We supply electrical contractors who fit outdoor services to small shops, workshops and farms. They need a three-phase main breaker load center: one wall cabinet with a main breaker and places for branch breakers.

1. Supply: 120/208 or 120/240 V, three phases and neutral, 60 Hz, 200 A continuous, 22 kA fault current. Terminals may run 50 K above the air.
2. Thirty spaces for one-inch plug-on breakers, 54 circuits with twins. These breakers need blades 23 x 2.5 mm at 25.4 mm pitch, tips 15 mm in front of their rails, hook windows 140 mm apart, and a 4 x 8 mm notch for twins. Any three neighbouring spaces carry three phases.
3. The main breaker opens all poles on overload or short circuit, even with its handle held on. It has a manual trip test and can be replaced from the front.
4. At most 430 mm wide, 1,150 mm high and 160 mm off the wall, door movement in height included; at most 22 kg without branch breakers and dead front.
5. Rainproof to Type 3R. The door opens 150 degrees, lifts off and takes a 7 mm padlock.
6. Conduit of trade sizes 1/2 to 2 1/2, and a bolt-on top hub: 68 mm opening, M6 screws on a 76.2 mm square.
7. Phase cables 1 AWG to 300 kcmil, neutral to 250 kcmil. A neutral and an earth terminal for every circuit, 14 to 4 AWG. Neutral is bonded to the box, or not, on site.
8. Spacing between phases: 19.1 mm through air, 31.8 mm over surfaces. Bare live metal to earthed metal: 12.7 mm, or insulation between.
9. One person can hang it. Leave 4 mm of air behind it.
10. The branch section's insulating parts must also serve panels of 18 to 42 spaces.
11. Dead front and branch breakers come separately; provide their seats.
12. Volume: 6,000 a year.

The maker is an ordinary switchgear firm with presses, brakes, machining, moulding, welding and finishing, and suppliers for castings, extrusions, springs, rubber and fasteners.

**Design reasoning**

**Fitting thirty spaces under 1,150 mm**

Height decides the layout. Thirty breakers in one column take 30 x 25.4 = 762 mm. With a main breaker of 178 mm that is 940, which leaves 210 for bottom wiring, bus joints and the bend of the main cables. I want about 400 for those, so one column loses. Two columns share fifteen blades, 381 mm high.

The main breaker could stand beside the branches. The interior is 239 wide, the breaker 114, and each wiring gutter 61.5, so that comes to 476 mm against 430. The main breaker therefore goes on top. The interior starts 134 mm above the floor, and 192 mm stays free between the line shield and the hood for bending cables. The box becomes 365 x 970 x 116 mm.

**Keeping rain out without a door gasket**

A gasketed door needs even pressure along 2.7 m of edge, so several clamps. I let the door slide instead. It swings shut while low, rises 26 mm behind the hood's lip and hangs on one latch, with about 13 mm of overlap. Cranked hinge pins guide it. A stop screw prevents lift-off until it is taken out. The latch's bill hooks over the door's face, and a padlock in its 8 mm eye cannot pass back through the door's slot.

The hanger is a louvre that opens downward, the upper two wall embosses stay shut, and the floor's open corners drain. Embosses 10.5 mm high hold the back off the wall. The lower three are pierced before they are pressed, so that the metal gives at the hole; the shut two are wider, which spreads the stretch.

The enclosure's large sheets are 1.5 mm galvanised steel. Box, floor and hood weigh about 8.1 kg and the door 4.7. In 2 mm sheet those 12.8 kg become 17, and the product passes 22 kg. At 6,000 a year, with this many knockouts, collars and embosses, blanking dies pay. The long folds are made on a brake, the parts are spot welded, and powder goes on last with the earthing faces masked.

**Three bars between two hook rails**

The rails stand 121 mm apart. Three 32 mm bars side by side with two gaps of 19.1 need 134 mm, so one bar must go behind the others. Bus A and C lie in front at the left and right, each with fingers to blades on the centre line. Bus B lies behind the plastic deck, and its blades are lanced up through slots. The order A, B, C repeats, so any three neighbours carry three phases. The lower twelve blades are notched: 24 spaces take twins and six take singles, which makes 54 circuits.

The front bars are tinned copper, 32 x 2.5 mm. At 200 A that is 2.5 A/mm2, and 3.2 beside the windows for the staking bosses. The rear bar keeps 72.5 mm2 beside its blade windows, or 2.8 A/mm2. Progressive dies make all three.

Blades are 25.4 - 2.5 = 22.9 mm apart in air. Lower down, walls 19 mm above the deck lengthen the surface path. The straps to the breaker are 19 mm wide on 38.1 mm centres, so they stand exactly 19.1 apart. Fins part them, but stop 0.5 mm short of the breaker.

One long moulding would serve only this panel. I divide the deck into a foot, four identical six-space modules and a head, which snap together. They are injection moulded in flame-retardant glass-filled PBT in straight-pull tools. Inside the box, other panel lengths then need only other bars and liners. Insulating plates 2 mm thick, with lapped ends, separate the rear bar from the steel.

Two T-shaped aluminium neutral bars slide under lips beside the rails, and a copper tie joins them. They have 82 wire ports, and the two earth bars have 54. A green screw beside the neutral lug is shipped 12 mm backed out. Driven home, it bonds neutral to the box.

**Opening 22 kA**

I estimate 10 ms for the breaker mechanism to open. Half a cycle at 60 Hz is 8.3 ms, so arms fixed rigidly to the crossbar would let the first current peak through. Each arm therefore turns on its own pin, and a heavy fault can throw it open 16 degrees against its spring before the crossbar moves. In normal service that spring gives 107 N at 11 mm from the pin, and the contact lies at 50 mm: 107 x 11 / 50 = 24 N on the contact.

The crossbar turns 18.5 degrees, of which 2.6 is contact wipe. That leaves about 13 mm between open contacts. Eight steel plates at 3.2 mm pitch split the arc. Gas leaves upward through a fibre baffle and a duct that is walled off from the line lug.

Two main springs pass over centre with the handle and snap a toggle almost straight. For opening with the handle held, the toggle hangs on a latched cradle and not on a fixed pivot: when the latch lets go, the knee folds wherever the handle is. A bimetal on each brass heater and a magnet yoke with its armature act on one common trip bar. At 135% load the heater gives 270² x 0.11 milliohm = 8 W to bend the bimetal. The test button has a 31 degree ramp, so its 3.5 mm stroke draws the trip slide 2.1 mm.

Base, cover, crossbar, trip bar and handle are compression moulded in glass polyester, which stands the heat near the arc. The mechanism's frame is stainless steel, so that frame and pins close no iron ring round the centre pole. Links, latch parts and arc plates are blanked. Cradle and trip latch are case hardened and ground where they hold each other. Lugs are sawn from aluminium extrusions, since a short block with drilled holes needs no casting tool.

I buy standard screws, rivets, dowels, clinch nuts, conical washers, braid and shrink sleeve. A spring maker winds the springs.

**Order of assembly**

Box, floor and hood are welded and coated, then the hinge pins and latch are riveted on. The interior is snapped together from the foot up. The neutral bars slide in before the head closes their ends. Bars, insulators and liners follow, and the bosses are staked.

In the breaker, braids are welded to heaters and loose arms in an open fixture, before the arms are pinned into the crossbar. The mechanism then drops into the base, followed by trip bar, arc chutes and cover. The interior slides under two tabs in the box and takes two screws. The breaker follows with its straps, then the door. A gasketed cap for an unused hub opening is packed with the panel.

**Check against the brief**

1. Supply: bar sections are sized for 200 A. The 22 kA, the trip curve and the 50 K rise are to be tested.
2. Spaces: met, 30 spaces and 54 circuits, with the given blade sizes and phase order, tips 43 - 28 = 15 mm in front of the rails and hook windows 140 apart.
3. Main breaker: common trip, release with the handle held and the test button are provided; their action is to be tested. Replacement from the front is met: three strap screws, four mounting screws and the cable screws.
4. Size: met. 383 mm over the hinges, 1,011 high with the hub opening capped and the door lowered, 146.5 off the wall with the latch hooked. Mass: about 18 kg by estimate, to be weighed.
5. Door: met, 188 degrees, lifts off, 8 mm eye. Type 3R is to be tested.
6. Conduit and hub: met. Knockouts of 22.2 to 75.4 mm cover all seven sizes; the hub opening is 68 mm, with four M6 threads on a 76.2 mm square.
7. Terminals: met, 82 neutral and 54 earth, the latter with none to spare. Bores of 17 and 15 mm take the main cables, and the bonding screw gives the choice. For an unbonded neutral it must come right out: backed out, its tip is 5 mm from the box. Bending room is missed for 250 and 300 kcmil from the hub: NEC table 312.6(B) asks 216 and 254 mm above fixed lugs, where 203 are free, so box and door must grow by 51.
8. Spacings: the straps miss 19.1 at worst. Their 6.4 mm holes on M6 screws let two of them close up by 0.4, to 18.7, so they must become 18 mm wide. The 31.8 over surfaces and the 12.7 to earthed metal aren't shown: the paths round walls and joints are to be worked out, then measured on first samples.
9. Hanging: met, one slot takes the weight first. Air: met. It is 10.5 mm behind the back and 9 behind the hood's lip. Apart from the supports, the bonding screw comes nearest to the wall: driven home, it reaches 5.5 mm behind the back and leaves 10.5 - 5.5 = 5 mm, of which 1 is for the tolerances of screw and sheet. Embosses of 6 mm would leave it only 0.5.
10. Other sizes: met in steps of six spaces but for the liners, which must be cut to another length. The buyer is still to be asked whether that will do; if not, they must be divided into six-space lengths, with joints clear of the deck's seams and windows.
11. Seats: met. The four dead-front posts stand 20.5 mm in front of the main breaker's face, so the dead front must be dished there. The panel must not be energised without it.
12. Volume: the dies and moulds suit 6,000 a year; not costed.

Two weak spots remain. With a full 200 A of neutral current, a port section of 65 mm2 carries 3.1 A/mm2, above the 2.3 usual for aluminium. Only the two ports between tie and lug see all of it. Each neck is 6.5 mm long, has about 4 microohm when warm and gives 200² x 4 microohm = 0.16 W, against 4.4 W in each breaker heater. The bars therefore stay aluminium, and the test of the 50 K rise must include the full neutral current. It must enter by the left bar: the 16.5 x 3 mm tie then carries 200 / 49.5 = 4.0 A/mm2, and its heating is to be worked out before release. The main springs' hooks are highly stressed, by estimate near 72% of the wire's strength, so their fatigue life must be calculated, with thicker wire at the same spring force if it falls short, and their endurance needs a switching test.

design.py (build123d, millimetres) builds the pieces and their assembly, and ends with product, the parts list, where each made piece names the folder of its shop programs. Its other words: bodies: what moves as one, the first standing still; joins: how the copies of a body hold; joints: a tree, each at 0 in the pose drawn; after: joints that move first; holds_by: the pair that keeps a setting, or hand, or load; loose: taken away before the rest moves; flexible: thin and springy; stops: copies that meet at the end of a range; loops: pins that close a linkage; followers: pushed along until they touch; springs: their two ends; order: each copy with the way it comes from, and how far; show: about six seconds of the product at work; stands: false if it is held, hung or bolted down; mounted: what a wall, door or bench holds; set: formed after fitting; along: threaded on before the wire is fixed; beside: lies by the product; yearly: how many are made in a year; spec: the ratings, loads, sizes and flows of such a product; turn: leaves its place by turning; tools: tool points with their payload; harnesses: wires and cables with their ends, holds and runs, cut to length. Part 1 of 5:

FILE: design.py
"""Three-phase 200 A outdoor main breaker load center: 30 spaces, 54 circuits, Type 3R."""

import math

from build123d import *


UP, DOWN, BACK, FRONT, RIGHT, LEFT = (0, 0, 1), (0, 0, -1), (0, 1, 0), (0, -1, 0), (1, 0, 0), (-1, 0, 0)
BASED = (Align.CENTER, Align.CENTER, Align.MIN)
SIDES = (-1, 1)
CUT = Mode.SUBTRACT

# ---------------------------------------------------------------- sizes: enclosure
# x from the middle, y from the outside of the back wall, z from the underside of the floor.
SHEET, BEND_R = 1.5, 1.5
HALF, CORNER = SHEET / 2, SHEET + BEND_R
RELIEF = CORNER + 1  # from a flange's outside to the end of its bend relief
COLLAR_H, SMALL_COLLAR_H = 1.3, 1.1
BOX_W, BOX_D, BOX_H = 365, 116, 970
BOX_Z = 5  # the door's lower flange hangs this far under the floor
SIDE_X = BOX_W / 2
WALL_TOP = BOX_H - SHEET - BEND_R
STAND_OFF, MOUNT_X, MOUNT_LOW_Z, MOUNT_TOP_Z = 10.5, 133.5, 124, 928  # leaves 4 mm of air, and 1 for tolerances, behind the bonding screw
MOUNT_LOW_D, MOUNT_TOP_D, MOUNT_HOLE = 13, 24, 7  # the upper two stay shut against rain and are drilled on site
HANGER_Z, HANGER_W, HANGER_H, HANGER_SLOT, HANGER_RISE = 916.5, 40, 34, 8, 16.5
KO_STEP, KO_CRACK = 1.3, 0.03
KO_RING_TIE, KO_SLUG_TIE = 0.33, 0.27  # shares of the diameter: a slug bears 44 N at its far edge, and folds before its rings
KO_12, KO_34, KO_1, KO_114, KO_112, KO_2, KO_212 = 22.2, 27.8, 34.5, 43.7, 50, 62.7, 75.4  # conduit, trade sizes 1/2 to 2 1/2
KO_LARGE = (KO_212, KO_2, KO_112, KO_1)
BACK_KO_Z, SIDE_KO_Y, SIDE_KO_Z = 61, -48, 65
BACK_KOS = [(0, KO_LARGE), (-74, (KO_1, KO_12)), (74, (KO_1, KO_12)), (-134.5, (KO_112, KO_1)), (134.5, (KO_112, KO_1))]
FRONT_KO_Y, FRONT_KO_XS = -86, (-128, -84, 90)
FLOOR_KOS = [(0, -48, KO_LARGE), (-122, -30, (KO_114, KO_34)), (-66, -32, (KO_1, KO_12)), (128, -34, (KO_1, KO_12)),
             (58, -26, (KO_34,)), (91, -28, (KO_34,)), *((x, FRONT_KO_Y, (KO_12,)) for x in FRONT_KO_XS),
             *((x, y, (KO_12,)) for x, y in ((-162, -24), (-150, -62), (-102, -64), (-52, -79), (56, -80), (74, -58), (108, -64), (158, -60)))]
FLOOR_LIP, LANCE_X, LANCE_Y = 15, 97, -82
LIP_STOP = (13, 4, 2)  # length, width, height
LANCE_Z = FLOOR_LIP + LIP_STOP[1] / 2
BACK_DIMPLE, SIDE_DIMPLE = (9, 2.5), (4, 4)  # across the top, height
BACK_DIMPLES = [(85, 759), (118.5, 725)]
SIDE_DIMPLES = [(-107, 930), (-96, 910)]  # the dead front's top edge goes between them
PIP_D, PIP_H, SIDE_PIP, BACK_PIP = 2.5, 0.9, (-95.5, 26.5), (109, 0, 951)
SPOT_D, SPOT_DENT, SPOT_Z, SPOT_XS, SPOT_YS = 6, 0.15, 9, (-108, -24, 60, 144), (-95, -25)  # the welder's marks on the floor's lips
REST_X, REST_Y, REST_L, REST_W, REST_H = 156, -93, 18, 10, 6
TAB_X, TAB_Y, TAB_W, TAB_HOLE_Z, TAB_RELIEF = -26, -106, 15, 13.5, 2
TAB_SCREW, MOUNT_SCREW, GROUND_SCREW, PAN_SCREW, STOP_SCREW = 4, 4, 4, 5, 4
HOOD_X, HOOD_Y, HOOD_LIP = 188.5, -124, 16
HOOD_PADS_Y, HOOD_PAD_Z, HOOD_PAD_D, HOOD_GAP = (-84, -26), 955, 8, 0.3
HUB_Y, HUB_HOLE, HUB_SEAT, HUB_RISE, HUB_PITCH = -60, 68, 76, 3.5, 76.2  # bolt-on conduit hub
HUB_SCREWS, HUB_THREAD, HUB_COLLAR_H = [(s * HUB_PITCH / 2, t * HUB_PITCH / 2) for s in SIDES for t in SIDES], 6, 1.7

DOOR_X, DOOR_Y, DOOR_FLANGE, DOOR_TOP = 186, -121, 15, 968
DOOR_CORNER_R, TOP_LIP, TOP_LIP_INSET = 3, 11, 22
LOW_LIP, LOW_LIP_ROOT, KEEPER_XS, KEEPER_D, PULL_D, LOCKNUT_ROOM = 19, 6, (100, 150), 13, 27, 43
DOOR_OPEN, DOOR_SWING, DOOR_DROP = 87, 188, 26.1  # the building's wall ends the swing
LABEL_W, LABEL_L, LABEL_T, LABEL_Z = 127, 381, 0.2, 512
PIN_D, PIN_PLAY, PIN_Y, PIN_RISE, PIN_FLAT = 5, 0.3, -91, 73, 2
PIN_FOOT, PIN_KEY, PIN_NECK, PIN_CRANK, PIN_BEND_R, PIN_CHAMFER = 5, 10, 1.2 * PIN_D, 6.5, 1.5 * PIN_D, 0.25
HINGE_RIVET, HINGE_HOLE = 2.5, 2.7
PIN_FEET_Z = (109, 789)
LEAF_T, LEAF_H, LEAF_RIVET_PITCH, KNUCKLE_ARC = 1.5, 25, 12.7, 290
PIN_X = -(DOOR_X + LEAF_T + (PIN_D + PIN_PLAY) / 2)
DOOR_SHUT = DOOR_OPEN + round(math.degrees((-BOX_D - DOOR_Y - SHEET) / (SIDE_X - PIN_X)), 1)  # its face meets the right wall's edge
LEAF_ZS = [z + PIN_RISE - LEAF_H / 2 for z in PIN_FEET_Z]
LEAF_RIVET_Y = DOOR_Y + 9.5
LEAF_RIVET_ZS = [z + s * LEAF_RIVET_PITCH / 2 for z in LEAF_ZS for s in SIDES]
STOP_SCREW_Z = PIN_FEET_Z[0] + PIN_RISE + 3.5
LATCH_X, LATCH_Y, LATCH_REACH, LATCH_EYE, LATCH_RIVET = 127, -99, 37, 8, 4  # swivel hook with padlock eye
LATCH_BACK, LATCH_THROAT, LATCH_BILL, LATCH_GAP, LATCH_SWING = -11.5, -2.5, 6, 5, 34
LATCH_T, LATCH_TAIL, LATCH_PLAY, LATCH_SHOULDER, RIVET_PLAY = 2, 16, 1.2, 5, 0.2
WAVE_D, WAVE_T, WAVE_ROOM, STOP_WASHER_T = 10, 0.5, 0.7, 1

CAP_W, CAP_H, CAP_T, CAP_CORNER, CAP_EDGE = 90, 9, 1.2, 7, 3.8
CAP_STUD, CLAMP_STUD = 4, 5
GASKET_W, GASKET_T, GASKET_SQUEEZE = 100, 1.5, 0.25
CLAMP_L, CLAMP_W, CLAMP_H = 92, 17, 8
CLOSURE_AT, CLOSURE_TURN, CLOSURE_AWAY = (8, -288, 0), 3.5, 220

# ---------------------------------------------------------------- sizes: interior
# In these pieces X runs across, Y up the panel, and Z (every "_H") out from the inside of the back wall.
DRAFT, SHUT_OFF = 0.5, 3
SPACE, POLE = 25.4, 38.1  # one-inch plug-on breakers
MODULE, MODULES = 3 * SPACE, 5
MODULE_ZS = [177.6 + k * MODULE for k in range(MODULES)]
POLE_XS = (-POLE, 0, POLE)
HEAD_Z = MODULE_ZS[-1] + MODULE / 2
SEAM, FOOT_END = 0.1, -42.5
TONGUE_X, TONGUE_L, LAP = 57, 28, 12  # laps that lengthen the creepage between phases and to the box
PAN_X, PAN_WALL, SHELF_H, DECK_H = 119.5, 2.5, 4, 9
LIP_L, LIP_T, LIP_REACH, BAR_PLAY = 12, 1.9, 1.7, 0.2  # the neutral bars slide in lengthwise under lips, which stay below the wire ports
OUTER_LIPS_Y, INNER_LIPS_Y, HEAD_OUTER_LIPS_Y, HEAD_INNER_LIPS_Y = (-23, 28), (24.2,), (30,), (38, 58)
LINER_PLAY, LINER_END = 0.5, 78  # the liners under the neutral bars: their gap to rails and posts, and their end in the head
RIB_T, BUS_RIB_X, PLATE_RIB_X, HEAD_RIB_X = 2, 20, 45, 47  # under the deck
CATCH_Y, SNAP_T, SNAP_H, SNAP_LEAD, SNAP_BARB, SNAP_LAND = 10, 1.6, 8, 3.5, 0.8, 0.6  # from module to module
BACKER_L, BACKER_R, BACKER_H, THIN_WALL, SHELF_RIB_Y, SHELF_RIB_H = 24, 6, 26, 1.8, 17, 2.5
CROSS_WALLS_Y, RETAINER_X, RETAINER_BOSS, RETAINER_HOLE, RAIL_HOLE_X = (SPACE - 6.5, -SPACE - 5), 7, 6.5, 3.5, 66
RAIL_X0, RAIL_X1, RAIL_H = 60.5, 80.5, 28
WINDOW_X0, WINDOW_X1, WINDOW_L, WINDOW_H = 65, 75, 15, 16
BARRIER_X, BARRIER_T, BARRIER_H = 15, 2.2, RAIL_H  # between the phases of a 240 V panelboard: 19.1 through air, 31.8 over the surface
BLADE_L, BLADE_H, SHEATH_T = 17, 26, 1.5  # at each seam the barrier between phases A and C is lapped
BOSS_X, BOSS_W, BOSS_L, BOSS_H, BOSS_BRIM = 34, 8, 16, 15.5, 0.9  # the heads, heat staked over the front bars
POST_Y, POST_D, POST_FLATS, POST_LEDGE, POST_SLIT, SOCKET_D = -8.2, 5, 3.4, 12.5, 2.4, 10  # snap post of the rear insulators
INSULATOR_X, INSULATOR_T, CREEP_RIB_X, CREEP_RIB_T = 60, 2, 36, 1.4
POST_H, FOOT_POST_X, HEAD_POST = 87, 111, (117, 75)
HEAD_L, HEAD_RAIL_H, HEAD_EAR, HEAD_SOCKET_Y, HEAD_RIBS_Y, FIN_H = 81, 16.5, (85, 87), 60, (48.5, 57.5, 67), 50
SHELF_RIBS_Y, HEAD_RIB_H, NECK_WINDOW_Y, NUT_ROOM, FIN_X, FIN_Y, LOW_FINS_Y = (4, 27, *HEAD_RIBS_Y), 15, 14, 12, 17.5, 26, (9, 2 * SEAM)
NUT_COLLAR_H = 2.5  # under the head's deck
FIN_SECTIONS = ((DECK_H, 1.4, 0), (FIN_H - 7, 1.05, 0.5), (FIN_H, 0.95, 5))  # height, half thickness, inset of both ends
EAR_W, EAR_R, EAR_H, EAR_HOLE, BOND_POST_D, POST_ROOT_D, POST_TIP_D, POST_WALL = 23, 11, 12, 5.5, 12, 16, 11, 2.25
TOE_H, PAN_SLIDE, PAN_TAB_W, PAN_TAB_L = 2.3, 6, 8, 14
DECK_PIPS, DECK_PIP_H = [(x, -28 + 11 * k) for x in (-57, -49) for k in range(4)], 0.6  # on the foot, below the left bar
BUS_T, BUS_R, BUS_X0, BUS_X1 = 2.5, 2.5, 19.5, 51.5
BUS_H = DECK_H + BUS_T
BUS_A_END, BUS_B_END, BUS_C_END, BUS_TOP = 190.5, 168, 140, 567
BEAD_X, BEAD_Y, BEAD_L, BEAD_W, BEAD_H, CLINCH_HOLE = 16, 12, 9.5, 3.5, 1.2, 8.75
REAR_BUS_X, REAR_NECK_X, REAR_NECK_Y, REAR_SHOULDER, REAR_KNEE = 28, 15.5, 10, 6, 5
STAB_W, STAB_H, STAB_TIP, STAB_NOTCH, STAB_NOTCH_L, STAB_RELIEF, TWIN_MODULES = 23, 43, 10, 4, 8, 2, 4
FINGER_A = [(-STAB_W / 2, 17, 1.5), (12, 17), (BUS_X0 + 1, 21)]  # a finger's upper edge, from its stab toward its bar
FINGER_C = [(-STAB_W / 2, 11.8, 1.5), (2, 11.8), (BUS_X0 + 1, 26.8)]
STRAP_W, STRAP_T, STRAP_SCREW_Z = 19, 4, 558
STRAP_HOLE, STRAP_ENDS, STRAP_KNEES = 6.4, (9, 7.5), (11, 17.5)  # lug M6
WASHER_D, WASHER_T, TIE_WASHER_T, LUG_WASHER_T = 14, 1.5, 1.2, 1  # conical, pressed flat
PORT_PITCH, PORT_D, PORT_DEPTH = MODULE / 8, 6.5, 7.3  # 14 to 4 AWG
BAR_END, NEUTRAL_TAIL = 5, 14
NEUTRAL_X, NEUTRAL_Z, NEUTRAL_W, NEUTRAL_T = 100.5, 164.5, 9, 15
NEUTRAL_FOOT_W, NEUTRAL_FOOT_T = 15, 2.2  # the foot carries the current past the ports
NEUTRAL_H = SHELF_H + NEUTRAL_T
TIE_PORT, LUG_PORT, LUG_SCREW = 39, 43, 6
NEUTRAL_PORTS = [k for k in range(LUG_PORT - 1) if k != TIE_PORT]
NEUTRAL_TAPS = {5: (TIE_PORT, LUG_PORT - 1, LUG_PORT + 1), LUG_SCREW: (LUG_PORT,)}
TIE_Z, LUG_Z = NEUTRAL_Z + TIE_PORT * PORT_PITCH, NEUTRAL_Z + LUG_PORT * PORT_PITCH
TIE_W, TIE_T, TIE_RISE, SLEEVE_L, SLEEVE_T = 16.5, 3, 21, 130, 0.5
TIE_END, TIE_EYE_W, TIE_HOLE, TIE_TAPER, TIE_KNEES = 7, 11, 5.5, (12, 5), (84, 68)
LUG_EAR_T, LUG_EAR_END, LUG_FLOOR, LUG_SEAT_D, LUG_SEAT_H, LUG_RIB_W, LUG_RIB_H = 3, 7.5, 7, 11, 2.7, 2.5, 3.8
BOND_X, BOND_OUT, BOND_SCREW, BOND_PITCH, BOND_L = 117, 12, 6, 1, 30
BOND_NECK, BOND_NECK_HOLE = 4, 5.4  # the bonding screw scores a shallow thread in the neck of its post, which keeps it until it is driven home
NEUTRAL_LUG_H, SMALL_LUG_H, LUG_EAR_HOLE, LUG_THREAD_PAST = 27.5, 21.5, 6.6, 2.5
NEUTRAL_SET_SCREW, SMALL_SET_SCREW = (14, 1.5, 16), (12, 1, 10)  # diameter, pitch, length
NEUTRAL_LUG, SMALL_LUG = (20, 25, NEUTRAL_LUG_H, 15, NEUTRAL_SET_SCREW[0]), (16, 16, SMALL_LUG_H, 10.2, SMALL_SET_SCREW[0])  # width, length, height, bore, screw
GROUND_X, GROUND_Z, GROUND_W, GROUND_T, GROUND_PLACES = 163, 565.5, 8, 12, 29
GROUND_FIXINGS, GROUND_HOLE = (8, 28), 4.5
GROUND_PORTS = [k for k in range(GROUND_PLACES) if k not in GROUND_FIXINGS]
WIRE_SCREW_D, WIRE_SCREW_PITCH, WIRE_SCREW_L, WIRE_SCREW_OUT = 6, 0.75, 11.5, 6
WIRE_BLANK_D, WIRE_NECK = 5.5, 1.2
WIRE_HEAD_D, WIRE_HEAD_H, WIRE_POINT, WIRE_SLOT_W, WIRE_SLOT_H = 7.5, 3.5, 1.25, 1.2, 1.6

# ---------------------------------------------------------------- sizes: main breaker
# X across, Y from the breaker's middle toward its line end, Z from its back. Pairs are (Y, Z).
BREAKER_Z, CASE_W, CASE_L = 680.5, 114.3, 177.8
CASE_X, CASE_Y = CASE_W / 2, CASE_L / 2
BED_H, PARTING_H, SKIRT_H, CEILING_H, END_H, FACE_H, BEZEL_H = 8, 46, 33, 60.3, 64.3, 66.5, 72
FACE_Y, SLOT_Y0, SLOT_Y1, SLOT_X = 51, -28, 4, 5.2
CHAMBERS = [(-53.6, -21.6), (-16.5, 16.5), (21.6, 53.6)]
CHAMBER_Y0, CHAMBER_Y1, LOAD_WALL_Y, PAD_Y, POCKET_X = -58, 54.5, -62, -68, 12.5
TERMINAL_Y, TERMINAL_HOLE, MOUNT_SEAT_H, MOUNT_SCREW_L = 72.7, 18.5, 59.5, 63.5
BREAKER_MOUNTS = [(s * POLE / 2, t * TERMINAL_Y) for t in SIDES for s in SIDES]
LOAD_TERMINALS, LINE_TERMINALS = ([(x, t * TERMINAL_Y) for x in POLE_XS] for t in SIDES)
MOUNT_SEAT_D, MOUNT_BORE, SPIGOT_BORE, MOUNT_SLOT_L, MOUNT_SLOT_W, MOUNT_EYE = 9.6, 4.7, 5.5, 11, 2.6, 4
SUNK_H, FACE_SEAT_H, FACE_PAD, COVER_SEAT_H, CASE_BOSS = 62.3, 63.8, 5, 61.5, 7.6
OUTER_SCREW_X, UPPER_SCREW_Y = 51.5, 47.5
FACE_SCREWS = [(s * x, y) for x, y in ((OUTER_SCREW_X, -46.3), (POLE, UPPER_SCREW_Y)) for s in SIDES]
COVER_SCREWS = [(s * x, y) for x, y in ((OUTER_SCREW_X, -62.3), (POLE / 2, UPPER_SCREW_Y)) for s in SIDES]  # the upper two lie under the face
KEY_Y, KEY_D, KEY_NECK, KEY_WEB = 85.5, 5, 3, 1.9
BUTTON_X, BUTTON_Y, BUTTON_W, BUTTON_L = -4.5, 31, 6.5, 7.5
OPENING, WELL_WALL = (-16.4, 16.4, -35, 11), 1.8  # in the cover and under the slot, for the handle
SHIELD_T, BEZEL_T, BEZEL_X, BEZEL_Y = 6, 2.5, 14.7, 41
UNDER_BEZEL = BEZEL_H - BEZEL_T
PLINTH, PLINTH_H, BEZEL_WALL, LOCK_HOLE_Y, LOCK_HOLE, FACE_SEAT_D = (-16.5, 16.5, -45, 43.5), FACE_H + 1.2, 2.4, 12.5, 3, 8
PLUG_D, PLUG_L, PLUG_RIM, PLUG_WEB, PLUG_BARB, PROBE_HOLE = 22, 6.5, 1.6, 1.2, 0.45, 2.4
PLUG_SCORES, PLUG_SCORE = 4, (16, 0.8, 0.2)  # across the face: length, width, depth
ENTRY_RING, ENTRY_D, ENTRY_SLIT, ENTRY_SLITS = 27, 23, (20, 1.2), 3
POLE_VENTS, VENT_W = (-8.5, 0, 8.5), 6
VENT_XS = [x + dx for x in POLE_XS for dx in POLE_VENTS]
KEY_HOLE, KEY_TUBE, LUG_BARRIER_T = 10, 14, 1.5  # the hex key's way to a line lug is walled off from the arc's gas
BACK_RIBS_Y, BACK_RIB_T, BACK_POCKET_H, LOAD_POCKET_H = (-87, -60, -40, -19, 1.5, 22, 38.5, 57, 87), 3, 4.5, 9
ARC_WALL_Y, ARC_WALL_T, ARC_SLOT_X, ARC_SILL_H = 18.4, 2, 3.8, 14  # parts the line side from the mechanism
BUFFER_L = 8  # the cover's stop for an arm that is blown open
ROOMS_Y = ((CHAMBER_Y0, ARC_WALL_Y), (ARC_WALL_Y + ARC_WALL_T, CHAMBER_Y1))
SPIGOT_D, SPIGOT_H, SPIGOT_PLAY = 9, 9.5, 0.2  # 12.7 of creepage along the joint, from the lugs to the earthed mounting screws
TONGUE_W, TONGUE_H, LAND_W, KEY_LAND_H, SCREW_SPIGOT_D = 1.8, 2, 8.5, 12, 6  # gas seal between the poles; between the line lugs it is as tall as the spigots
TONGUES = ((-66, -46, TONGUE_H), (-16, 43, TONGUE_H), (UPPER_SCREW_Y, TERMINAL_Y, SPIGOT_H))  # from, to, height
LANDS = ((TERMINAL_Y, SPIGOT_H), (79, KEY_LAND_H))  # from, height: they lap the joint from the spigot to the line end, round the keyhole
# Current path, trip unit and mechanism
LINE_T, LINE_W, CONTACT_Y, CONTACT_L, CONTACT_T, LINE_FIXINGS = 4, 24, 27, 10, 2, [(s * 5.5, 50) for s in SIDES]
ARM_FACE = BED_H + LINE_T + 2 * CONTACT_T
RUNNER_Y, RUNNER_L, RUNNER_W, LINE_PEG_Y, LINE_PEG_HOLE, LINE_END_Y = 32.3, 12, 16, 59, 4, 83
LINE_LUG_W, LINE_LUG_H, LINE_BORE, LINE_BORE_H = 24, 39.5, 17, 15.5
LINE_SET_SCREW = (16, 1.5, 16)  # diameter, pitch, length: 3.7 of full thread on 1 AWG, and flush on 300 kcmil
LINE_LUG_TOP, LUG_WELL, LUG_WELL_H = BED_H + LINE_T + LINE_LUG_H, 15, 3
DUCT_H = LINE_LUG_TOP + LUG_BARRIER_T
LOAD_T, LOAD_H, LOAD_SCREW_Y, LOAD_PAD_R, LOAD_FIXINGS = 3, 24, -75, 8, [(s * 5.5, -82.8) for s in SIDES]
NUT_WELL, NUT_WELL_H = 11.6, 12
TAPPING_D, TAPPING_HEAD, TAPPING_HOLE, TAPPING_PILOT = 2.9, 5.5, 3.3, 2.4
PILOT_DEEP, PILOT_SHORT, PILOT_FLOOR = 10.2, 8.6, 1.8
HEATER_W, HEATER_Y, HEATER_TOP, HEATER_RIVET_H, HEATER_FOOT = 15, -49, 38, 19, 11.5
HEATER_RIVET_X, HEATER_RIVET_HOLE, BIMETAL_END, BIMETAL_SHOULDER = HEATER_W / 4, 2.6, 4, 6
CHUTE_Y0, CHUTE_Y1, CHUTE_X, CHUTE_RIB, CHEEK_T, CHEEK_H = 22, 42.5, 12.5, 2.5, 1, 39.4
CHUTE_Y, CHUTE_H = (CHUTE_Y0 + CHUTE_Y1) / 2, BED_H + CHEEK_H / 2
PLATES, PLATE_T, PLATE_PITCH = 8, 1.5, 3.2
PLATE_LEVELS = [(k - (PLATES - 1) / 2) * PLATE_PITCH for k in range(PLATES)]
PLATE_TABS_Y, PLATE_TAB, CHEEK_HOLE = ((CHUTE_Y,), (CHUTE_Y - 5.25, CHUTE_Y + 5.25)), 3, 3.5  # left, right
STAKE_W, STAKE_H = 4.5, 0.8
PLATE_NOTCH = [(3.8, 36.5, 2.5), (4.5, CHUTE_Y0 + 4, 2), (6.5, CHUTE_Y0, 1)]
BAFFLE_T, BAFFLE_Y = 1.5, 57
BRAID_FOOT, BRAID_BOW, BRAID_TIP = Vector(-44, BED_H + LOAD_T), Vector(-21, 14), Vector(6, 16)
BRAID_L, BRAID_FOOT_X, BRAID_BOW_X, BRAID_RISE, BRAID_SPLAYS = 53.5, 3, 10.5, 10, (27, 28)
SHAFT, SHAFT_D, SHAFT_PLAY, SHAFT_FLANGE, HUB_X, CRANK_X, FORK_X, FORK_R = Vector(-23, 26), 12, 0.1, 1.2, 7.3, 9.8, 6, 5
ARM_PIN, ARM_T, ARM_PLAY, ARM_TOP, ARM_TAIL, ARM_TAIL_H = Vector(-23, 15), 6, 0.3, 23, Vector(-35.5, 20.9), 5
ARM_UNDER, ARM_HEAD_H, ARM_CHIN_YS, ARM_NAPE_YS, ARM_NECK_H, ARM_NECK_YS = 11.5, 10, (10, 18), (20, 14), 19, (3, 0, -12)
HORN_Y, HORN_TOP, HORN_BEAK = -18, Vector(-15, 31.9), 1.2  # the arm's seat for its spring, which lies on the crossbar's axis
HUB_BACK, HUB_WALL, HUB_HOOD, TROUGH_END, HUB_BRIDGE, HUB_NOSE, HUB_SADDLE = -36, -32.5, 2, -16.5, -12, -2.5, 29.8
WING_X, WING_Y, WING_T, HEEL_Y, HEEL_R, HEEL_ANGLE = 15.8, -35, 5, -33, 2, 15  # a welded pole stops the handle at this angle toward OFF
CRANK_PIN, CRADLE_PIN, LINK_ANGLES = Vector(-6.3, 26), Vector(7, 50.5), (104.5, 93.5)  # contacts shut, cradle latched; lower and upper link, short of dead centre
STOP_PIN = Vector(8, 41)  # for the cradle's tail
CRADLE_NOSE, CRADLE_THROAT, CRADLE_TAIL_L, CRADLE_TAIL_W, RESET_R, RESET_AT = Vector(-24.5, 43), Vector(-22.7, 46.2), 12.5, 4, 22.8, 110
CAM_KNEE = (0.35, 0.2)  # shares of the handle's and the cradle's travel: the reset starts slowly, so that the toggle folds before the arms come down
TRIP_LATCH_PIN, HOOK_BITE, HOOK_THROAT, LAND_SLOPE, SEAR_BITE, SEAR_H, LATCH_SEAT = Vector(-27.5, 39), 0.9, 0.3, 4, 0.7, 38.5, Vector(-33, 45)
UPPER_LINK, LOWER_LINK, UPPER_LINK_T, LOWER_LINK_T, LINK_W, TOGGLE_STOP_AT = 13.5, 10.7, 1.5, 2, 7.2, 4.5
CRADLE_T, TRIP_LATCH_T = 2, 3
DOWEL_D, ARM_PIN_D, LINK_PIN_L, TOGGLE_PIN_L, FRAME_PIN_L, RUNNING = 3, 4, 5, 24, 28, 0.1
PRESS, LIGHT_PRESS = 0.03, 0.02  # in steel, in copper
HANDLE_PIVOT, BRIDGE_H, BRIDGE_R, KNOB_H, MAIN_SPRING_X, MAIN_SPRING_Y = Vector((SLOT_Y0 + SLOT_Y1) / 2, 36), 62, 1.5 * SHEET, 88, 8.5, -5.6
BRIDGE_W, FORK_GAP, FORK_L, HOOK_HOLE, HOOK_REACH, RESET_PIN_L = 18, 5.2, 3, 3.2, 5.1, 32
HANGER_PIN_L, HOOK_PLAY, HOOK_H = 20, 0.3, 6.5  # for the hooks of the main springs
KNOB_W, KNOB_T, KNOB_DRAFT, KNOB_PEG_Y, KNOB_PEG_D, KNOB_PRESS = 9.6, 6.5, 1, -2, 4, 0.1
FRAME_X, FRAME_T, PIVOT_BORE, PIVOT_H, FRAME_SCREW = 14.2, 2, 3, 1.5, 3
MAIN_COIL, CONTACT_COIL, TRIP_COIL, LATCH_COIL, BUTTON_COIL = (11.4, 2.1), (9, 1.5), (4, 0.45), (5.6, 0.6), (3, 0.3)  # outside, wire
APRON_X, APRON_R, APRON_T, APRON_FROM, APRON_TO, APRON_PLAY = 8, 33, 2, 46.5, 133.5, 0.3  # the handle's curved shield
FRAME_Y0, FRAME_Y1, FRAME_WEB_Y, FRAME_SCREW_X, FRAME_SCREW_YS = -4, 17, -2, 5.5, (0.5, 12)
FRAME_WAIST = [(5.5, 54.5, 3), (-2, 39.5, 3), (-8.5, 39.5, 5), (-12, 41, 3), (-20, 41, 3), (-24, 43, 3)]  # its sides stay under the swing of the main springs
FRAME_SCREWS = [(s * FRAME_SCREW_X, y) for y in FRAME_SCREW_YS for s in SIDES]
FRAME_HOLE, FRAME_SEAT_D, FRAME_SEAT_H, PATCH, PATCH_T = 3.4, 6.6, 4, (-52, 52, -21, 59), 0.8
TRIP_BAR, TRIP_D, ARMATURE_T, PAD_T, ARMATURE_RIVET_X, TRIP_SEAT_X, TRIP_PEG_D = Vector(-41, PARTING_H), 6, 1.5, 3.5, 5.5, 10, 2.9
SPRING_PEG, LATCH_TANG = (4, 0.9), (2.6, 3)  # in the latch spring's 4.4 bore: the armature's peg (diameter, height) and the latch's tang (width, length)
ARMATURE_X, ARMATURE_NECK_X, ARMATURE_WAIST, ARMATURE_HOLE, SEAR_WINDOW = 11.3, 8.7, -13, 2.1, (6, 4.2)
TRIP_PAD_W, TRIP_PAD_END, PADDLE_W = 8, 8.5, 7
CALIBRATE_H, CALIBRATE_SCREW, CALIBRATE_L, CALIBRATE_HOLE, TRIP_SPRING, BIMETAL_T = 55, 3, 4, 3.5, (12.5, 38), 1.5
YOKE_H, YOKE_L, YOKE_T, YOKE_R = 23, 9, 2.5, 1.3
PADDLE_H, PADDLE_GAP = 58, 1.6  # the gap to calibration screws and trip slide, when tripped
SLIDE_X, SLIDE_T, SLIDE_PLAY, SLIDE_FOOT, SLIDE_END, WEDGE_H, SLIDE_RELIEF_YS = -12, 3, 0.2, 14, 35, 66.8, (-22, 8)
BUTTON_TRAVEL, BUTTON_RAMP, BUTTON_TOE, BUTTON_LIP, BUTTON_ROOF, BUTTON_SPRING_Y, GUIDE_T = 3.5, 31, 1.5, (0.8, 1.2), 1.5, -1.1, 1.4
OPEN_ANGLE, WIPE_ANGLE = 18.5, 2.6  # the pins' play and the frame's give take a third of the wipe
BLOW_ANGLE = 16  # a short circuit throws an arm so far open on its own pin, before the crossbar moves
TRIP_ANGLE, RESET_ANGLE, UNLATCH_ANGLE, RELATCH_ANGLE, SEAR_ANGLE, SEAR_OVERRUN, HANDLE_THROW = 14, 15.1, 14, 21, 7, 2.5, 19.4


# ---------------------------------------------------------------- geometry of the tripped mechanism
def tan(angle):
    return math.tan(math.radians(angle))


def turned(point, about, angle):
    return about + (Vector(point) - about).rotate(Axis.Z, angle)


def heading(a, b):
    return math.degrees(math.atan2(b.Y - a.Y, b.X - a.X))


def knee_between(top, bottom):
    """The toggle's knee, folded toward the load end."""
    span = (bottom - top).length
    fold = math.degrees(math.acos((UPPER_LINK**2 + span**2 - LOWER_LINK**2) / (2 * UPPER_LINK * span)))
    return turned(top + (bottom - top).normalized() * UPPER_LINK, top, -fold)


def on_open_arm(point):
    return turned(turned(point, ARM_PIN, -WIPE_ANGLE), SHAFT, OPEN_ANGLE)


def polar(length, angle):
    return Vector(length, 0).rotate(Axis.Z, angle)


LINK_PIN = CRANK_PIN + polar(LOWER_LINK, LINK_ANGLES[0]) + polar(UPPER_LINK, LINK_ANGLES[1])
TOGGLE_STOP = LINK_PIN - polar(TOGGLE_STOP_AT, LINK_ANGLES[1]) + polar((LINK_W + DOWEL_D) / 2, LINK_ANGLES[1] - 90)
CRANK_NOW = turned(CRANK_PIN, SHAFT, OPEN_ANGLE)
ARM_PIN_NOW = on_open_arm(ARM_PIN)
LINK_NOW = turned(LINK_PIN, CRADLE_PIN, -TRIP_ANGLE)
KNEE_NOW = knee_between(LINK_NOW, CRANK_NOW)
RESET_PIN = HANDLE_PIVOT + polar(RESET_R, RESET_AT)
HEEL = turned(turned((HEEL_Y, SHAFT.Y + WING_T / 2 + HEEL_R), SHAFT, WIPE_ANGLE), HANDLE_PIVOT, -HEEL_ANGLE)
FRAME_PINS = (CRADLE_PIN, STOP_PIN, TRIP_LATCH_PIN)
HANGER_PIN = Vector(MAIN_SPRING_Y, BRIDGE_H + SHEET + DOWEL_D / 2)  # it lies on the bridge; the hooks reach over it and under the knee pin
SPRING_FOOT, SPRING_TOP = (pin + (HANGER_PIN - KNEE_NOW).normalized() * s * DOWEL_D / 2 for pin, s in zip((KNEE_NOW, HANGER_PIN), SIDES))
MAIN_SPRING_L = (SPRING_TOP - SPRING_FOOT).length
ARM_SPRING_L = turned((HORN_Y, SHAFT.Y - CONTACT_COIL[0] / 2), ARM_PIN, -WIPE_ANGLE).X - HUB_WALL
ARM_SPRING_ENDS = [turned((HUB_WALL + along, SHAFT.Y), SHAFT, OPEN_ANGLE) for along in (0, ARM_SPRING_L)]
TRIP_SPRING_L = TRIP_BAR.X - ARMATURE_T - PAD_T - CHAMBER_Y0
NOSE_LAND, TAIL_LAND = (turned(point, TRIP_LATCH_PIN, -LAND_SLOPE) for point in (CRADLE_NOSE, turned((TRIP_BAR.X, SEAR_H), TRIP_BAR, SEAR_ANGLE)))
LATCH_SPRING_AT = heading(TRIP_BAR, LATCH_SEAT)  # from the trip bar's axis; it lies level once the latch is set
LATCH_SPRING_ENDS = [end + polar(s * LATCH_COIL[0] / 2 * tan(LATCH_SPRING_AT), LATCH_SPRING_AT) for end, s in zip((TRIP_BAR, LATCH_SEAT), SIDES)]
LATCH_SPRING_L = (LATCH_SPRING_ENDS[1] - LATCH_SPRING_ENDS[0]).length
TRIP_TOUCH_Y = TRIP_BAR.X - ARMATURE_T - PAD_T + 1 - PADDLE_GAP
SLIDE_TAIL, SLIDE_TRAVEL = TRIP_TOUCH_Y - SLIDE_T, round(BUTTON_TRAVEL * tan(BUTTON_RAMP), 2)
SLIDE_WEB = -SLIDE_X - HANGER_PIN_L / 2 - HOOK_PLAY
BUTTON_H, BUTTON_SPRING_L = SUNK_H + BUTTON_TRAVEL, BEZEL_H - BUTTON_ROOF - SUNK_H


# ---------------------------------------------------------------- features
def facing(origin, way, x_dir=None):
    return Plane(origin=origin, z_dir=way, x_dir=x_dir or ((0, 1, 0) if way[0] else (1, 0, 0)))


def outline(points):
    """A flat face through (x, y) or (x, y, corner radius)."""
    points = [tuple(p) for p in points]
    if sum(a[0] * b[1] - a[1] * b[0] for a, b in zip(points, points[1:] + points[:1])) < 0:
        points.reverse()
    with BuildSketch() as face:
        Polygon(*[p[:2] for p in points], align=None)
        for x, y, radius in (p for p in points if len(p) > 2 and p[2]):
            fillet(face.vertices().sort_by_distance((x, y, 0))[0], radius)
    return face.sketch


def oblong(x0, x1, y0, y1, r=0):
    return outline([(x0, y0, r), (x1, y0, r), (x1, y1, r), (x0, y1, r)])


def both_sides(half):
    """The corners of an outline that is symmetric about x = 0, from those of its right half."""
    return [*half, *((-p[0], *p[1:]) for p in reversed(half))]


def folded(path, t=SHEET, r=BEND_R):
    """The section of a strip of thickness t along a middle line, with inside radius r at every bend."""
    path = [Vector(*p) for p in path]
    ways = [(b - a).normalized() for a, b in zip(path, path[1:])]
    left, right = [], []
    for point, a, b in zip(path, ways[:1] + ways, ways + ways[-1:]):
        mitre = (a + b).rotate(Axis.Z, 90) * (t / 2 / (1 + a.dot(b)))
        turn = a.cross(b).Z
        radii = (0, 0) if abs(turn) < 1e-9 else (r, r + t) if turn > 0 else (r + t, r)
        left.append(((point + mitre).X, (point + mitre).Y, radii[0]))
        right.append(((point - mitre).X, (point - mitre).Y, radii[1]))
    return outline(left + right[::-1])


def along_x(face, x0, x1, mode=Mode.ADD):
    """Extrudes a face drawn in (y, z)."""
    extrude(Plane.YZ.offset(x0) * face, amount=x1 - x0, dir=(1, 0, 0), mode=mode)


def along_y(face, y0, y1, mode=Mode.ADD):
    """Extrudes a face drawn in (x, z)."""
    extrude(Plane.XZ.offset(-y0) * face, amount=y1 - y0, dir=(0, 1, 0), mode=mode)


def along_z(face, z0, z1, mode=Mode.ADD, draft=0):
    """Extrudes a face drawn in (x, y); with draft it narrows from z0 to z1."""
    face, way = Pos(0, 0, z0) * face.face(), UP if z1 > z0 else DOWN
    prism = extrude(face if face.normal_at().dot(Vector(way)) > 0 else -face, amount=abs(z1 - z0), mode=Mode.PRIVATE).solid()
    if draft:
        prism = prism.draft(prism.faces().sort_by(Axis.Z)[1:-1], facing((0, 0, z0), way), draft)
    add(prism, mode=mode)


def block(x0, x1, y0, y1, z0, z1, mode=Mode.ADD, draft=0, r=0):
    along_z(oblong(x0, x1, y0, y1, r), z0, z1, mode, draft)


def rib(x0, x1, y0, y1, z0, z1, r=0):
    block(x0, x1, y0, y1, z0, z1, Mode.ADD, DRAFT, r)


def pocket(x0, x1, y0, y1, z0, z1, r=0):
    block(x0, x1, y0, y1, z0, z1, CUT, DRAFT, r)


def rounds(places, way, d, length, mode=Mode.ADD, end_d=None):
    """Cylinders, or cones to end_d, from each place along a way."""
    with Locations(*[facing(p, way).location for p in places]):
        if end_d is None:
            Cylinder(d / 2, length, align=BASED, mode=mode)
        else:
            Cone(d / 2, end_d / 2, length, align=BASED, mode=mode)


def pegs(places, d, z0, z1, mode=Mode.ADD, draft=0):
    end_d = d - 2 * abs(z1 - z0) * tan(draft) if draft else None
    rounds([(x, y, z0) for x, y in places], (0, 0, 1 if z1 > z0 else -1), d, abs(z1 - z0), mode, end_d)


def holes(places, d, z0, z1, draft=0):
    pegs(places, d, z0, z1, CUT, draft)


def shifted(places, way, by):
    return [Vector(p) + Vector(way) * by for p in places]


# Forms in sheet: the places lie on the face that the punch meets, and the form rises along the way.
def emboss(places, way, top_d, h, t=SHEET):
    rounds(shifted(places, way, t), way, top_d + 2 * h, h, end_d=top_d)
    rounds(places, way, top_d + 2 * h, h, CUT, top_d)


def bead(plane, length, width, h, t=SHEET):
    """An emboss with round ends, along the plane's x."""
    with BuildSketch(mode=Mode.PRIVATE) as foot:
        SlotOverall(length + 2 * h, width + 2 * h)
    for lift, mode in ((t, Mode.ADD), (0, CUT)):
        extrude(plane.offset(lift) * foot.sketch, amount=h, taper=45, mode=mode)


def collar(places, way, d, h=COLLAR_H, t=SHEET):
    rounds(shifted(places, way, t), way, d + t, h)
    rounds(places, way, d, t + h, CUT)


def half_shear(places, way, d, h, t=SHEET):
    rounds(shifted(places, way, t), way, d, h)
    rounds(places, way, d, h, CUT)


def knockout_cuts(diameters):
    """For each ring and the slug: its diameter, how far its tie lies from the middle, and its slope to the metal round it."""
    shares = [*[KO_RING_TIE] * (len(diameters) - 1), KO_SLUG_TIE]
    ties = [d / 2 * math.sqrt(1 - share**2) for d, share in zip(diameters, shares)]
    return [(d, tie, (-1) ** k * KO_STEP / (tie + d / 2)) for k, (d, tie) in enumerate(zip(diameters, ties))]


def knockout_spine(way):
    """The ties lie below in the walls, and in front in the floor."""
    return FRONT if way == UP else DOWN


def knockout(place, way, diameters):
    """Rings and slug are sheared round and set alternately in and back. Their ties form one spine that widens outward"""
    seat, cuts = facing(place, way, knockout_spine(way)), knockout_cuts(diameters)
    for k, (d, tie, _) in enumerate(cuts, 1):
        near, far = (sum(slope * (root - x) for _, root, slope in cuts[:k]) for x in (tie, -d / 2))
        with BuildSketch(mode=Mode.PRIVATE) as opening:
            Circle(d / 2)
            split(bisect_by=Plane.YZ.offset(tie), keep=Keep.BOTTOM)
        with BuildPart(mode=Mode.PRIVATE) as disc:
            along_y(outline([(tie, near), (tie, near + SHEET), (-d / 2, far + SHEET), (-d / 2, far)]), -d / 2, d / 2)
            Cylinder(d / 2 - KO_CRACK, 4 * SHEET, mode=Mode.INTERSECT)
        extrude(seat * opening.sketch, amount=2 * SHEET, both=True, mode=CUT)
        add(seat * disc.part)


def bridge(place, way, along, length, width, h):
    """A strip that is cut along both sides and raised between two ramps."""
    plane = Plane(origin=place, x_dir=along, z_dir=Vector(along).cross(Vector(way)))
    hump = outline(both_sides([(length / 2, 0), (length / 2 - h, h)]))
    extrude(plane * Pos(0, SHEET) * hump, amount=width / 2, both=True)
    extrude(plane * hump, amount=width / 2, both=True, mode=CUT)


def louvre(plane, length, width, h):
    """A hood that is cut open along its edge toward the plane's -y and falls to the other three."""
    for lift, mode in ((SHEET, Mode.ADD), (0, CUT)):
        with BuildPart(mode=Mode.PRIVATE) as hood:
            along_y(outline(both_sides([(length / 2, 0), (length / 2 - h, h)])), -width / 2, width / 2)
            along_x(outline([(-width / 2, 0), (width / 2, 0), (-width / 2, h)]), -length, length, Mode.INTERSECT)
        add(plane.offset(lift) * hood.part, mode=mode)


# ---------------------------------------------------------------- enclosure
def in_back(points):
    return [(x, -SHEET, z) for x, z in points]


LOW_MOUNTS, TOP_MOUNTS = in_back((x, MOUNT_LOW_Z) for x in (-MOUNT_X, 0, MOUNT_X)), in_back((s * MOUNT_X, MOUNT_TOP_Z) for s in SIDES)
HANGER, HANGER_SEAT = in_back([(0, HANGER_Z + HANGER_H / 2), (0, HANGER_Z + HANGER_RISE)])
BOX_EMBOSSES = [  # places, way, across the top, height
    (LOW_MOUNTS, BACK, MOUNT_LOW_D, STAND_OFF), (TOP_MOUNTS, BACK, MOUNT_TOP_D, STAND_OFF),
    ([(s * x, 0, z) for x, z in BACK_DIMPLES for s in SIDES], FRONT, *BACK_DIMPLE),
    *(([(s * SIDE_X, y, z) for y, z in SIDE_DIMPLES], (-s, 0, 0), *SIDE_DIMPLE) for s in SIDES),
    *(([(s * (SIDE_X - SHEET), y, HOOD_PAD_Z) for y in HOOD_PADS_Y], (s, 0, 0), HOOD_PAD_D, HOOD_X - SHEET - SIDE_X) for s in SIDES)]
BOX_KNOCKOUTS = [*(((x, 0, BACK_KO_Z), FRONT, sizes) for x, sizes in BACK_KOS), *(((s * SIDE_X, SIDE_KO_Y, SIDE_KO_Z), (-s, 0, 0), KO_LARGE) for s in SIDES)]
BOX_COLLARS = [  # places, way, thread, height: for breaker, ground bars, pan, bonding screw and door stop
    (in_back((x, BREAKER_Z + y) for x, y in BREAKER_MOUNTS), BACK, MOUNT_SCREW, COLLAR_H),
    (in_back((s * GROUND_X, GROUND_Z + k * PORT_PITCH) for s in SIDES for k in GROUND_FIXINGS), BACK, GROUND_SCREW, COLLAR_H),
    (in_back((s * HEAD_EAR[0], HEAD_Z + HEAD_EAR[1]) for s in SIDES), BACK, PAN_SCREW, COLLAR_H),
    (in_back([(BOND_X, LUG_Z)]), BACK, BOND_SCREW, HUB_COLLAR_H),
    ([(-SIDE_X, PIN_Y, STOP_SCREW_Z)], RIGHT, STOP_SCREW, COLLAR_H)]
LIP_STOPS = [stop for s in SIDES for stop in (((s * LANCE_X, 0, LANCE_Z), FRONT, RIGHT), ((s * SIDE_X, LANCE_Y, LANCE_Z), (-s, 0, 0), BACK))]
BOX_PIPS = [*((SHEET - SIDE_X, PIN_Y, z - PIN_KEY) for z in PIN_FEET_Z), (SIDE_X, *SIDE_PIP)]  # the left two key the hinge pins
TOE_Y = WINDOW_L / 2 - SPACE
PAN_TABS = in_back((s * (WINDOW_X0 + WINDOW_X1) / 2, MODULE_ZS[0] + TOE_Y + 1 - PAN_TAB_L / 2) for s in SIDES)


def make_box():
    with BuildPart() as box:
        along_z(folded(both_sides([(SIDE_X - HALF, -BOX_D), (SIDE_X - HALF, -HALF)])), 0, WALL_TOP)
        for form in BOX_KNOCKOUTS:
            knockout(*form)
        for form in BOX_EMBOSSES:
            emboss(*form)
        for form in BOX_COLLARS:
            collar(*form)
        for form in LIP_STOPS:
            bridge(*form, *LIP_STOP)
        half_shear(BOX_PIPS, LEFT, PIP_D, PIP_H)
        half_shear([BACK_PIP], FRONT, PIP_D, PIP_H)
        louvre(Plane(HANGER, LEFT, BACK), HANGER_W, HANGER_H, STAND_OFF)
        rounds([HANGER_SEAT], BACK, HANGER_SLOT, SHEET + STAND_OFF, CUT)
        block(-HANGER_SLOT / 2, HANGER_SLOT / 2, 0, STAND_OFF, HANGER_Z, HANGER_Z + HANGER_RISE, CUT)
        rounds(LOW_MOUNTS, BACK, MOUNT_HOLE, STAND_OFF + SHEET, CUT)
        rounds([(-SIDE_X, PIN_Y, z) for z in PIN_FEET_Z], RIGHT, HINGE_HOLE, SHEET, CUT)
        # Lanced tabs hold the foot of the pan
        step, mitre = TOE_H + SHEET, HALF * tan(22.5)
        for x, _, z in PAN_TABS:
            root, tip = z - PAN_TAB_L / 2, z + PAN_TAB_L / 2 - step * tan(22.5)
            tab = [(0, root - mitre), (0, root + mitre), (-step, root + step + mitre), (-step, tip), (-step - SHEET, tip), (-step - SHEET, root + step - mitre), (-SHEET, root - mitre)]
            block(x - PAN_TAB_W / 2, x + PAN_TAB_W / 2, -SHEET, 0, root, root + PAN_TAB_L, CUT)
            along_x(outline(tab), x - PAN_TAB_W / 2, x + PAN_TAB_W / 2)
    return box.part


FLOOR_KNOCKOUTS = [((x, y, 0), UP, sizes) for x, y, sizes in FLOOR_KOS]


def make_floor():
    edge = SIDE_X - SHEET
    with BuildPart() as floor:
        along_y(folded(both_sides([(edge - HALF, FLOOR_LIP), (edge - HALF, HALF)])), -BOX_D, -SHEET - RELIEF)
        # The back lip stops short of the corners, which drain
        along_x(folded([(-10, HALF), (-SHEET - HALF, HALF), (-SHEET - HALF, FLOOR_LIP)]), -edge + RELIEF, edge - RELIEF)
        for form in FLOOR_KNOCKOUTS:
            knockout(*form)
        # Two rests and a tapped tab seat the dead front
        for s in SIDES:
            louvre(Plane((s * REST_X, REST_Y, 0), RIGHT, UP), REST_L, REST_W, REST_H)  # closed behind
        block(TAB_X - TAB_W / 2 - TAB_RELIEF, TAB_X + TAB_W / 2 + TAB_RELIEF, -BOX_D, TAB_Y + RELIEF, 0, SHEET, CUT)
        along_x(folded([(TAB_Y + 6, HALF), (TAB_Y + HALF, HALF), (TAB_Y + HALF, TAB_HOLE_Z)]), TAB_X - TAB_W / 2, TAB_X + TAB_W / 2)
        rounds([(TAB_X, TAB_Y, TAB_HOLE_Z)], BACK, TAB_W, SHEET)
        collar([(TAB_X, TAB_Y, TAB_HOLE_Z)], BACK, TAB_SCREW)
        holes([(LATCH_X, LATCH_Y)], LATCH_RIVET + RIVET_PLAY, 0, SHEET)
        rounds([(x, -2 * SHEET, SPOT_Z) for x in SPOT_XS], BACK, SPOT_D, SPOT_DENT, CUT)
        for s in SIDES:
            rounds([(s * (edge - SHEET), y, SPOT_Z) for y in SPOT_YS], (s, 0, 0), SPOT_D, SPOT_DENT, CUT)
    return floor.part

def make_hood():
    """Its top face lies at z = 0."""
    with BuildPart() as hood:
        along_x(folded([(HOOD_Y + HALF, -HOOD_LIP), (HOOD_Y + HALF, -HALF), (HALF, -HALF), (HALF, -HOOD_LIP)]), -HOOD_X + CORNER, HOOD_X - CORNER)
        along_y(folded(both_sides([(HOOD_X - HALF, -HOOD_LIP), (HOOD_X - HALF, -HALF)])), HOOD_Y + CORNER, SHEET - CORNER)
        # Below the bends the lips run on to close the corners
        for y in (HOOD_Y, 0):
            block(-HOOD_X, HOOD_X, y, y + SHEET, -HOOD_LIP, -CORNER)
        for s in SIDES:
            block(s * HOOD_X, s * (HOOD_X - SHEET), HOOD_Y + SHEET + HOOD_GAP, -HOOD_GAP, -HOOD_LIP, -CORNER)
        emboss([(0, HUB_Y, -SHEET)], UP, HUB_SEAT, HUB_RISE)
        holes([(0, HUB_Y)], HUB_HOLE, 0, HUB_RISE)
        collar([(x, HUB_Y + y, -SHEET) for x, y in HUB_SCREWS], UP, HUB_THREAD, HUB_COLLAR_H)
    return hood.part


def make_door():
    """Drawn shut and raised."""
    edge, middle = DOOR_Y + DOOR_FLANGE, DOOR_Y + HALF
    low, high, lip_x = CORNER, DOOR_TOP - RELIEF, DOOR_X - RELIEF
    with BuildPart() as door:
        along_z(folded(both_sides([(DOOR_X - HALF, edge), (DOOR_X - HALF, middle)])), low, high)
        fillet(door.edges().filter_by(Axis.X).group_by(Axis.Y)[-1], DOOR_CORNER_R)
        along_x(folded([(middle, high - 5), (middle, DOOR_TOP - HALF), (DOOR_Y + TOP_LIP, DOOR_TOP - HALF)]), TOP_LIP_INSET - DOOR_X, DOOR_X - TOP_LIP_INSET)
        along_x(folded([(middle, low + 5), (middle, HALF - BOX_Z), (DOOR_Y + LOW_LIP_ROOT + 2, HALF - BOX_Z)]), -lip_x, lip_x)
        # The lower flange clears the latch and the locknuts of the front knockouts
        x0, x1 = KEEPER_XS
        depths = [(-lip_x, LOW_LIP_ROOT), (lip_x, LOW_LIP_ROOT), (lip_x, PULL_D, 6), (x1, PULL_D, 2), (x1, KEEPER_D, 1), (x0, KEEPER_D), (x0, LOW_LIP), (-lip_x, LOW_LIP, 2)]
        along_z(outline([(x, DOOR_Y + d, *r) for x, d, *r in depths]), -BOX_Z, SHEET - BOX_Z)
        holes([(x, FRONT_KO_Y) for x in FRONT_KO_XS], LOCKNUT_ROOM, -BOX_Z, SHEET - BOX_Z)
        block(LATCH_X - LATCH_SWING, LATCH_X + LATCH_THROAT + 0.5, DOOR_Y, DOOR_Y + RELIEF, -BOX_Z, LATCH_PLAY, CUT)
        rounds([(-DOOR_X, LEAF_RIVET_Y, z) for z in LEAF_RIVET_ZS], RIGHT, HINGE_HOLE, SHEET, CUT)
    return door.part


def make_door_label():
    """The adhesive sheet that carries the wiring diagram."""
    with BuildPart() as label:
        block(-LABEL_W / 2, LABEL_W / 2, -LABEL_L / 2, LABEL_L / 2, 0, LABEL_T, r=3)
    return label.part


def make_hinge_leaf():
    """The knuckle's axis is z."""
    bore = (PIN_D + PIN_PLAY) / 2
    with BuildPart() as leaf:
        with BuildSketch(Plane.XZ):
            with Locations((bore + LEAF_T / 2, 0)):
                Rectangle(LEAF_T, LEAF_H)
        revolve(axis=Axis.Z, revolution_arc=KNUCKLE_ARC)
        block(bore, bore + LEAF_T, DOOR_Y + CORNER - PIN_Y, 0, -LEAF_H / 2, LEAF_H / 2)
        rounds([(bore, LEAF_RIVET_Y - PIN_Y, s * LEAF_RIVET_PITCH / 2) for s in SIDES], RIGHT, HINGE_HOLE, LEAF_T, CUT)
    return leaf.part


PIN_KNEE = PIN_FOOT + PIN_NECK + 3
PIN_PATH = [(-PIN_D / 2, 0, PIN_FOOT + PIN_NECK), (-PIN_D / 2, 0, PIN_KNEE), (PIN_X + SIDE_X, 0, PIN_KNEE + PIN_CRANK), (PIN_X + SIDE_X, 0, PIN_RISE - 0.5)]


def make_hinge_pin():
    """A cranked wire. Its flattened foot lies on x = 0, with the rivet at the origin and a hole for the box's pip below it."""
    with BuildPart() as pin:
        with BuildLine() as path:
            FilletPolyline(*PIN_PATH, radius=PIN_BEND_R)
        with BuildSketch(Plane(PIN_PATH[0])) as wire:
            Circle(PIN_D / 2)
        sweep(path=path.line)
        chamfer(pin.edges().sort_by(Axis.Z)[-1], PIN_CHAMFER)
        flat = oblong(-PIN_FLAT, 0, -0.98 * PIN_D, 0.98 * PIN_D, 0.7)
        along_z(flat, -PIN_KEY - PIN_FOOT, PIN_FOOT)
        loft([Pos(0, 0, PIN_FOOT) * flat.face(), wire.sketch.face()])
        rounds([(0, 0, 0), (0, 0, -PIN_KEY)], LEFT, HINGE_HOLE, PIN_FLAT, CUT)
    return pin.part


def make_latch():
    """Its shank carries the shut door, its bill hooks over the door's face, and its tail bears on the floor."""
    jaw = LATCH_Y - DOOR_Y + 0.5
    shape = [(-LATCH_TAIL, LATCH_BACK, 6), (LATCH_REACH, LATCH_BACK, 7), (LATCH_REACH, LATCH_BILL, 7), (jaw, LATCH_BILL, 1.5), (jaw, LATCH_THROAT, 0.5),
             (jaw - LATCH_GAP, LATCH_THROAT, 2), (jaw - LATCH_GAP, LATCH_BILL, 3), (-LATCH_TAIL, LATCH_BILL, 6)]
    with BuildPart() as latch:
        along_z(outline(shape), 0, LATCH_T)
        holes([(0, 0)], LATCH_SHOULDER + RIVET_PLAY, 0, LATCH_T)
        holes([((jaw + LATCH_REACH) / 2, LATCH_THROAT)], LATCH_EYE, 0, LATCH_T)
    return latch.part
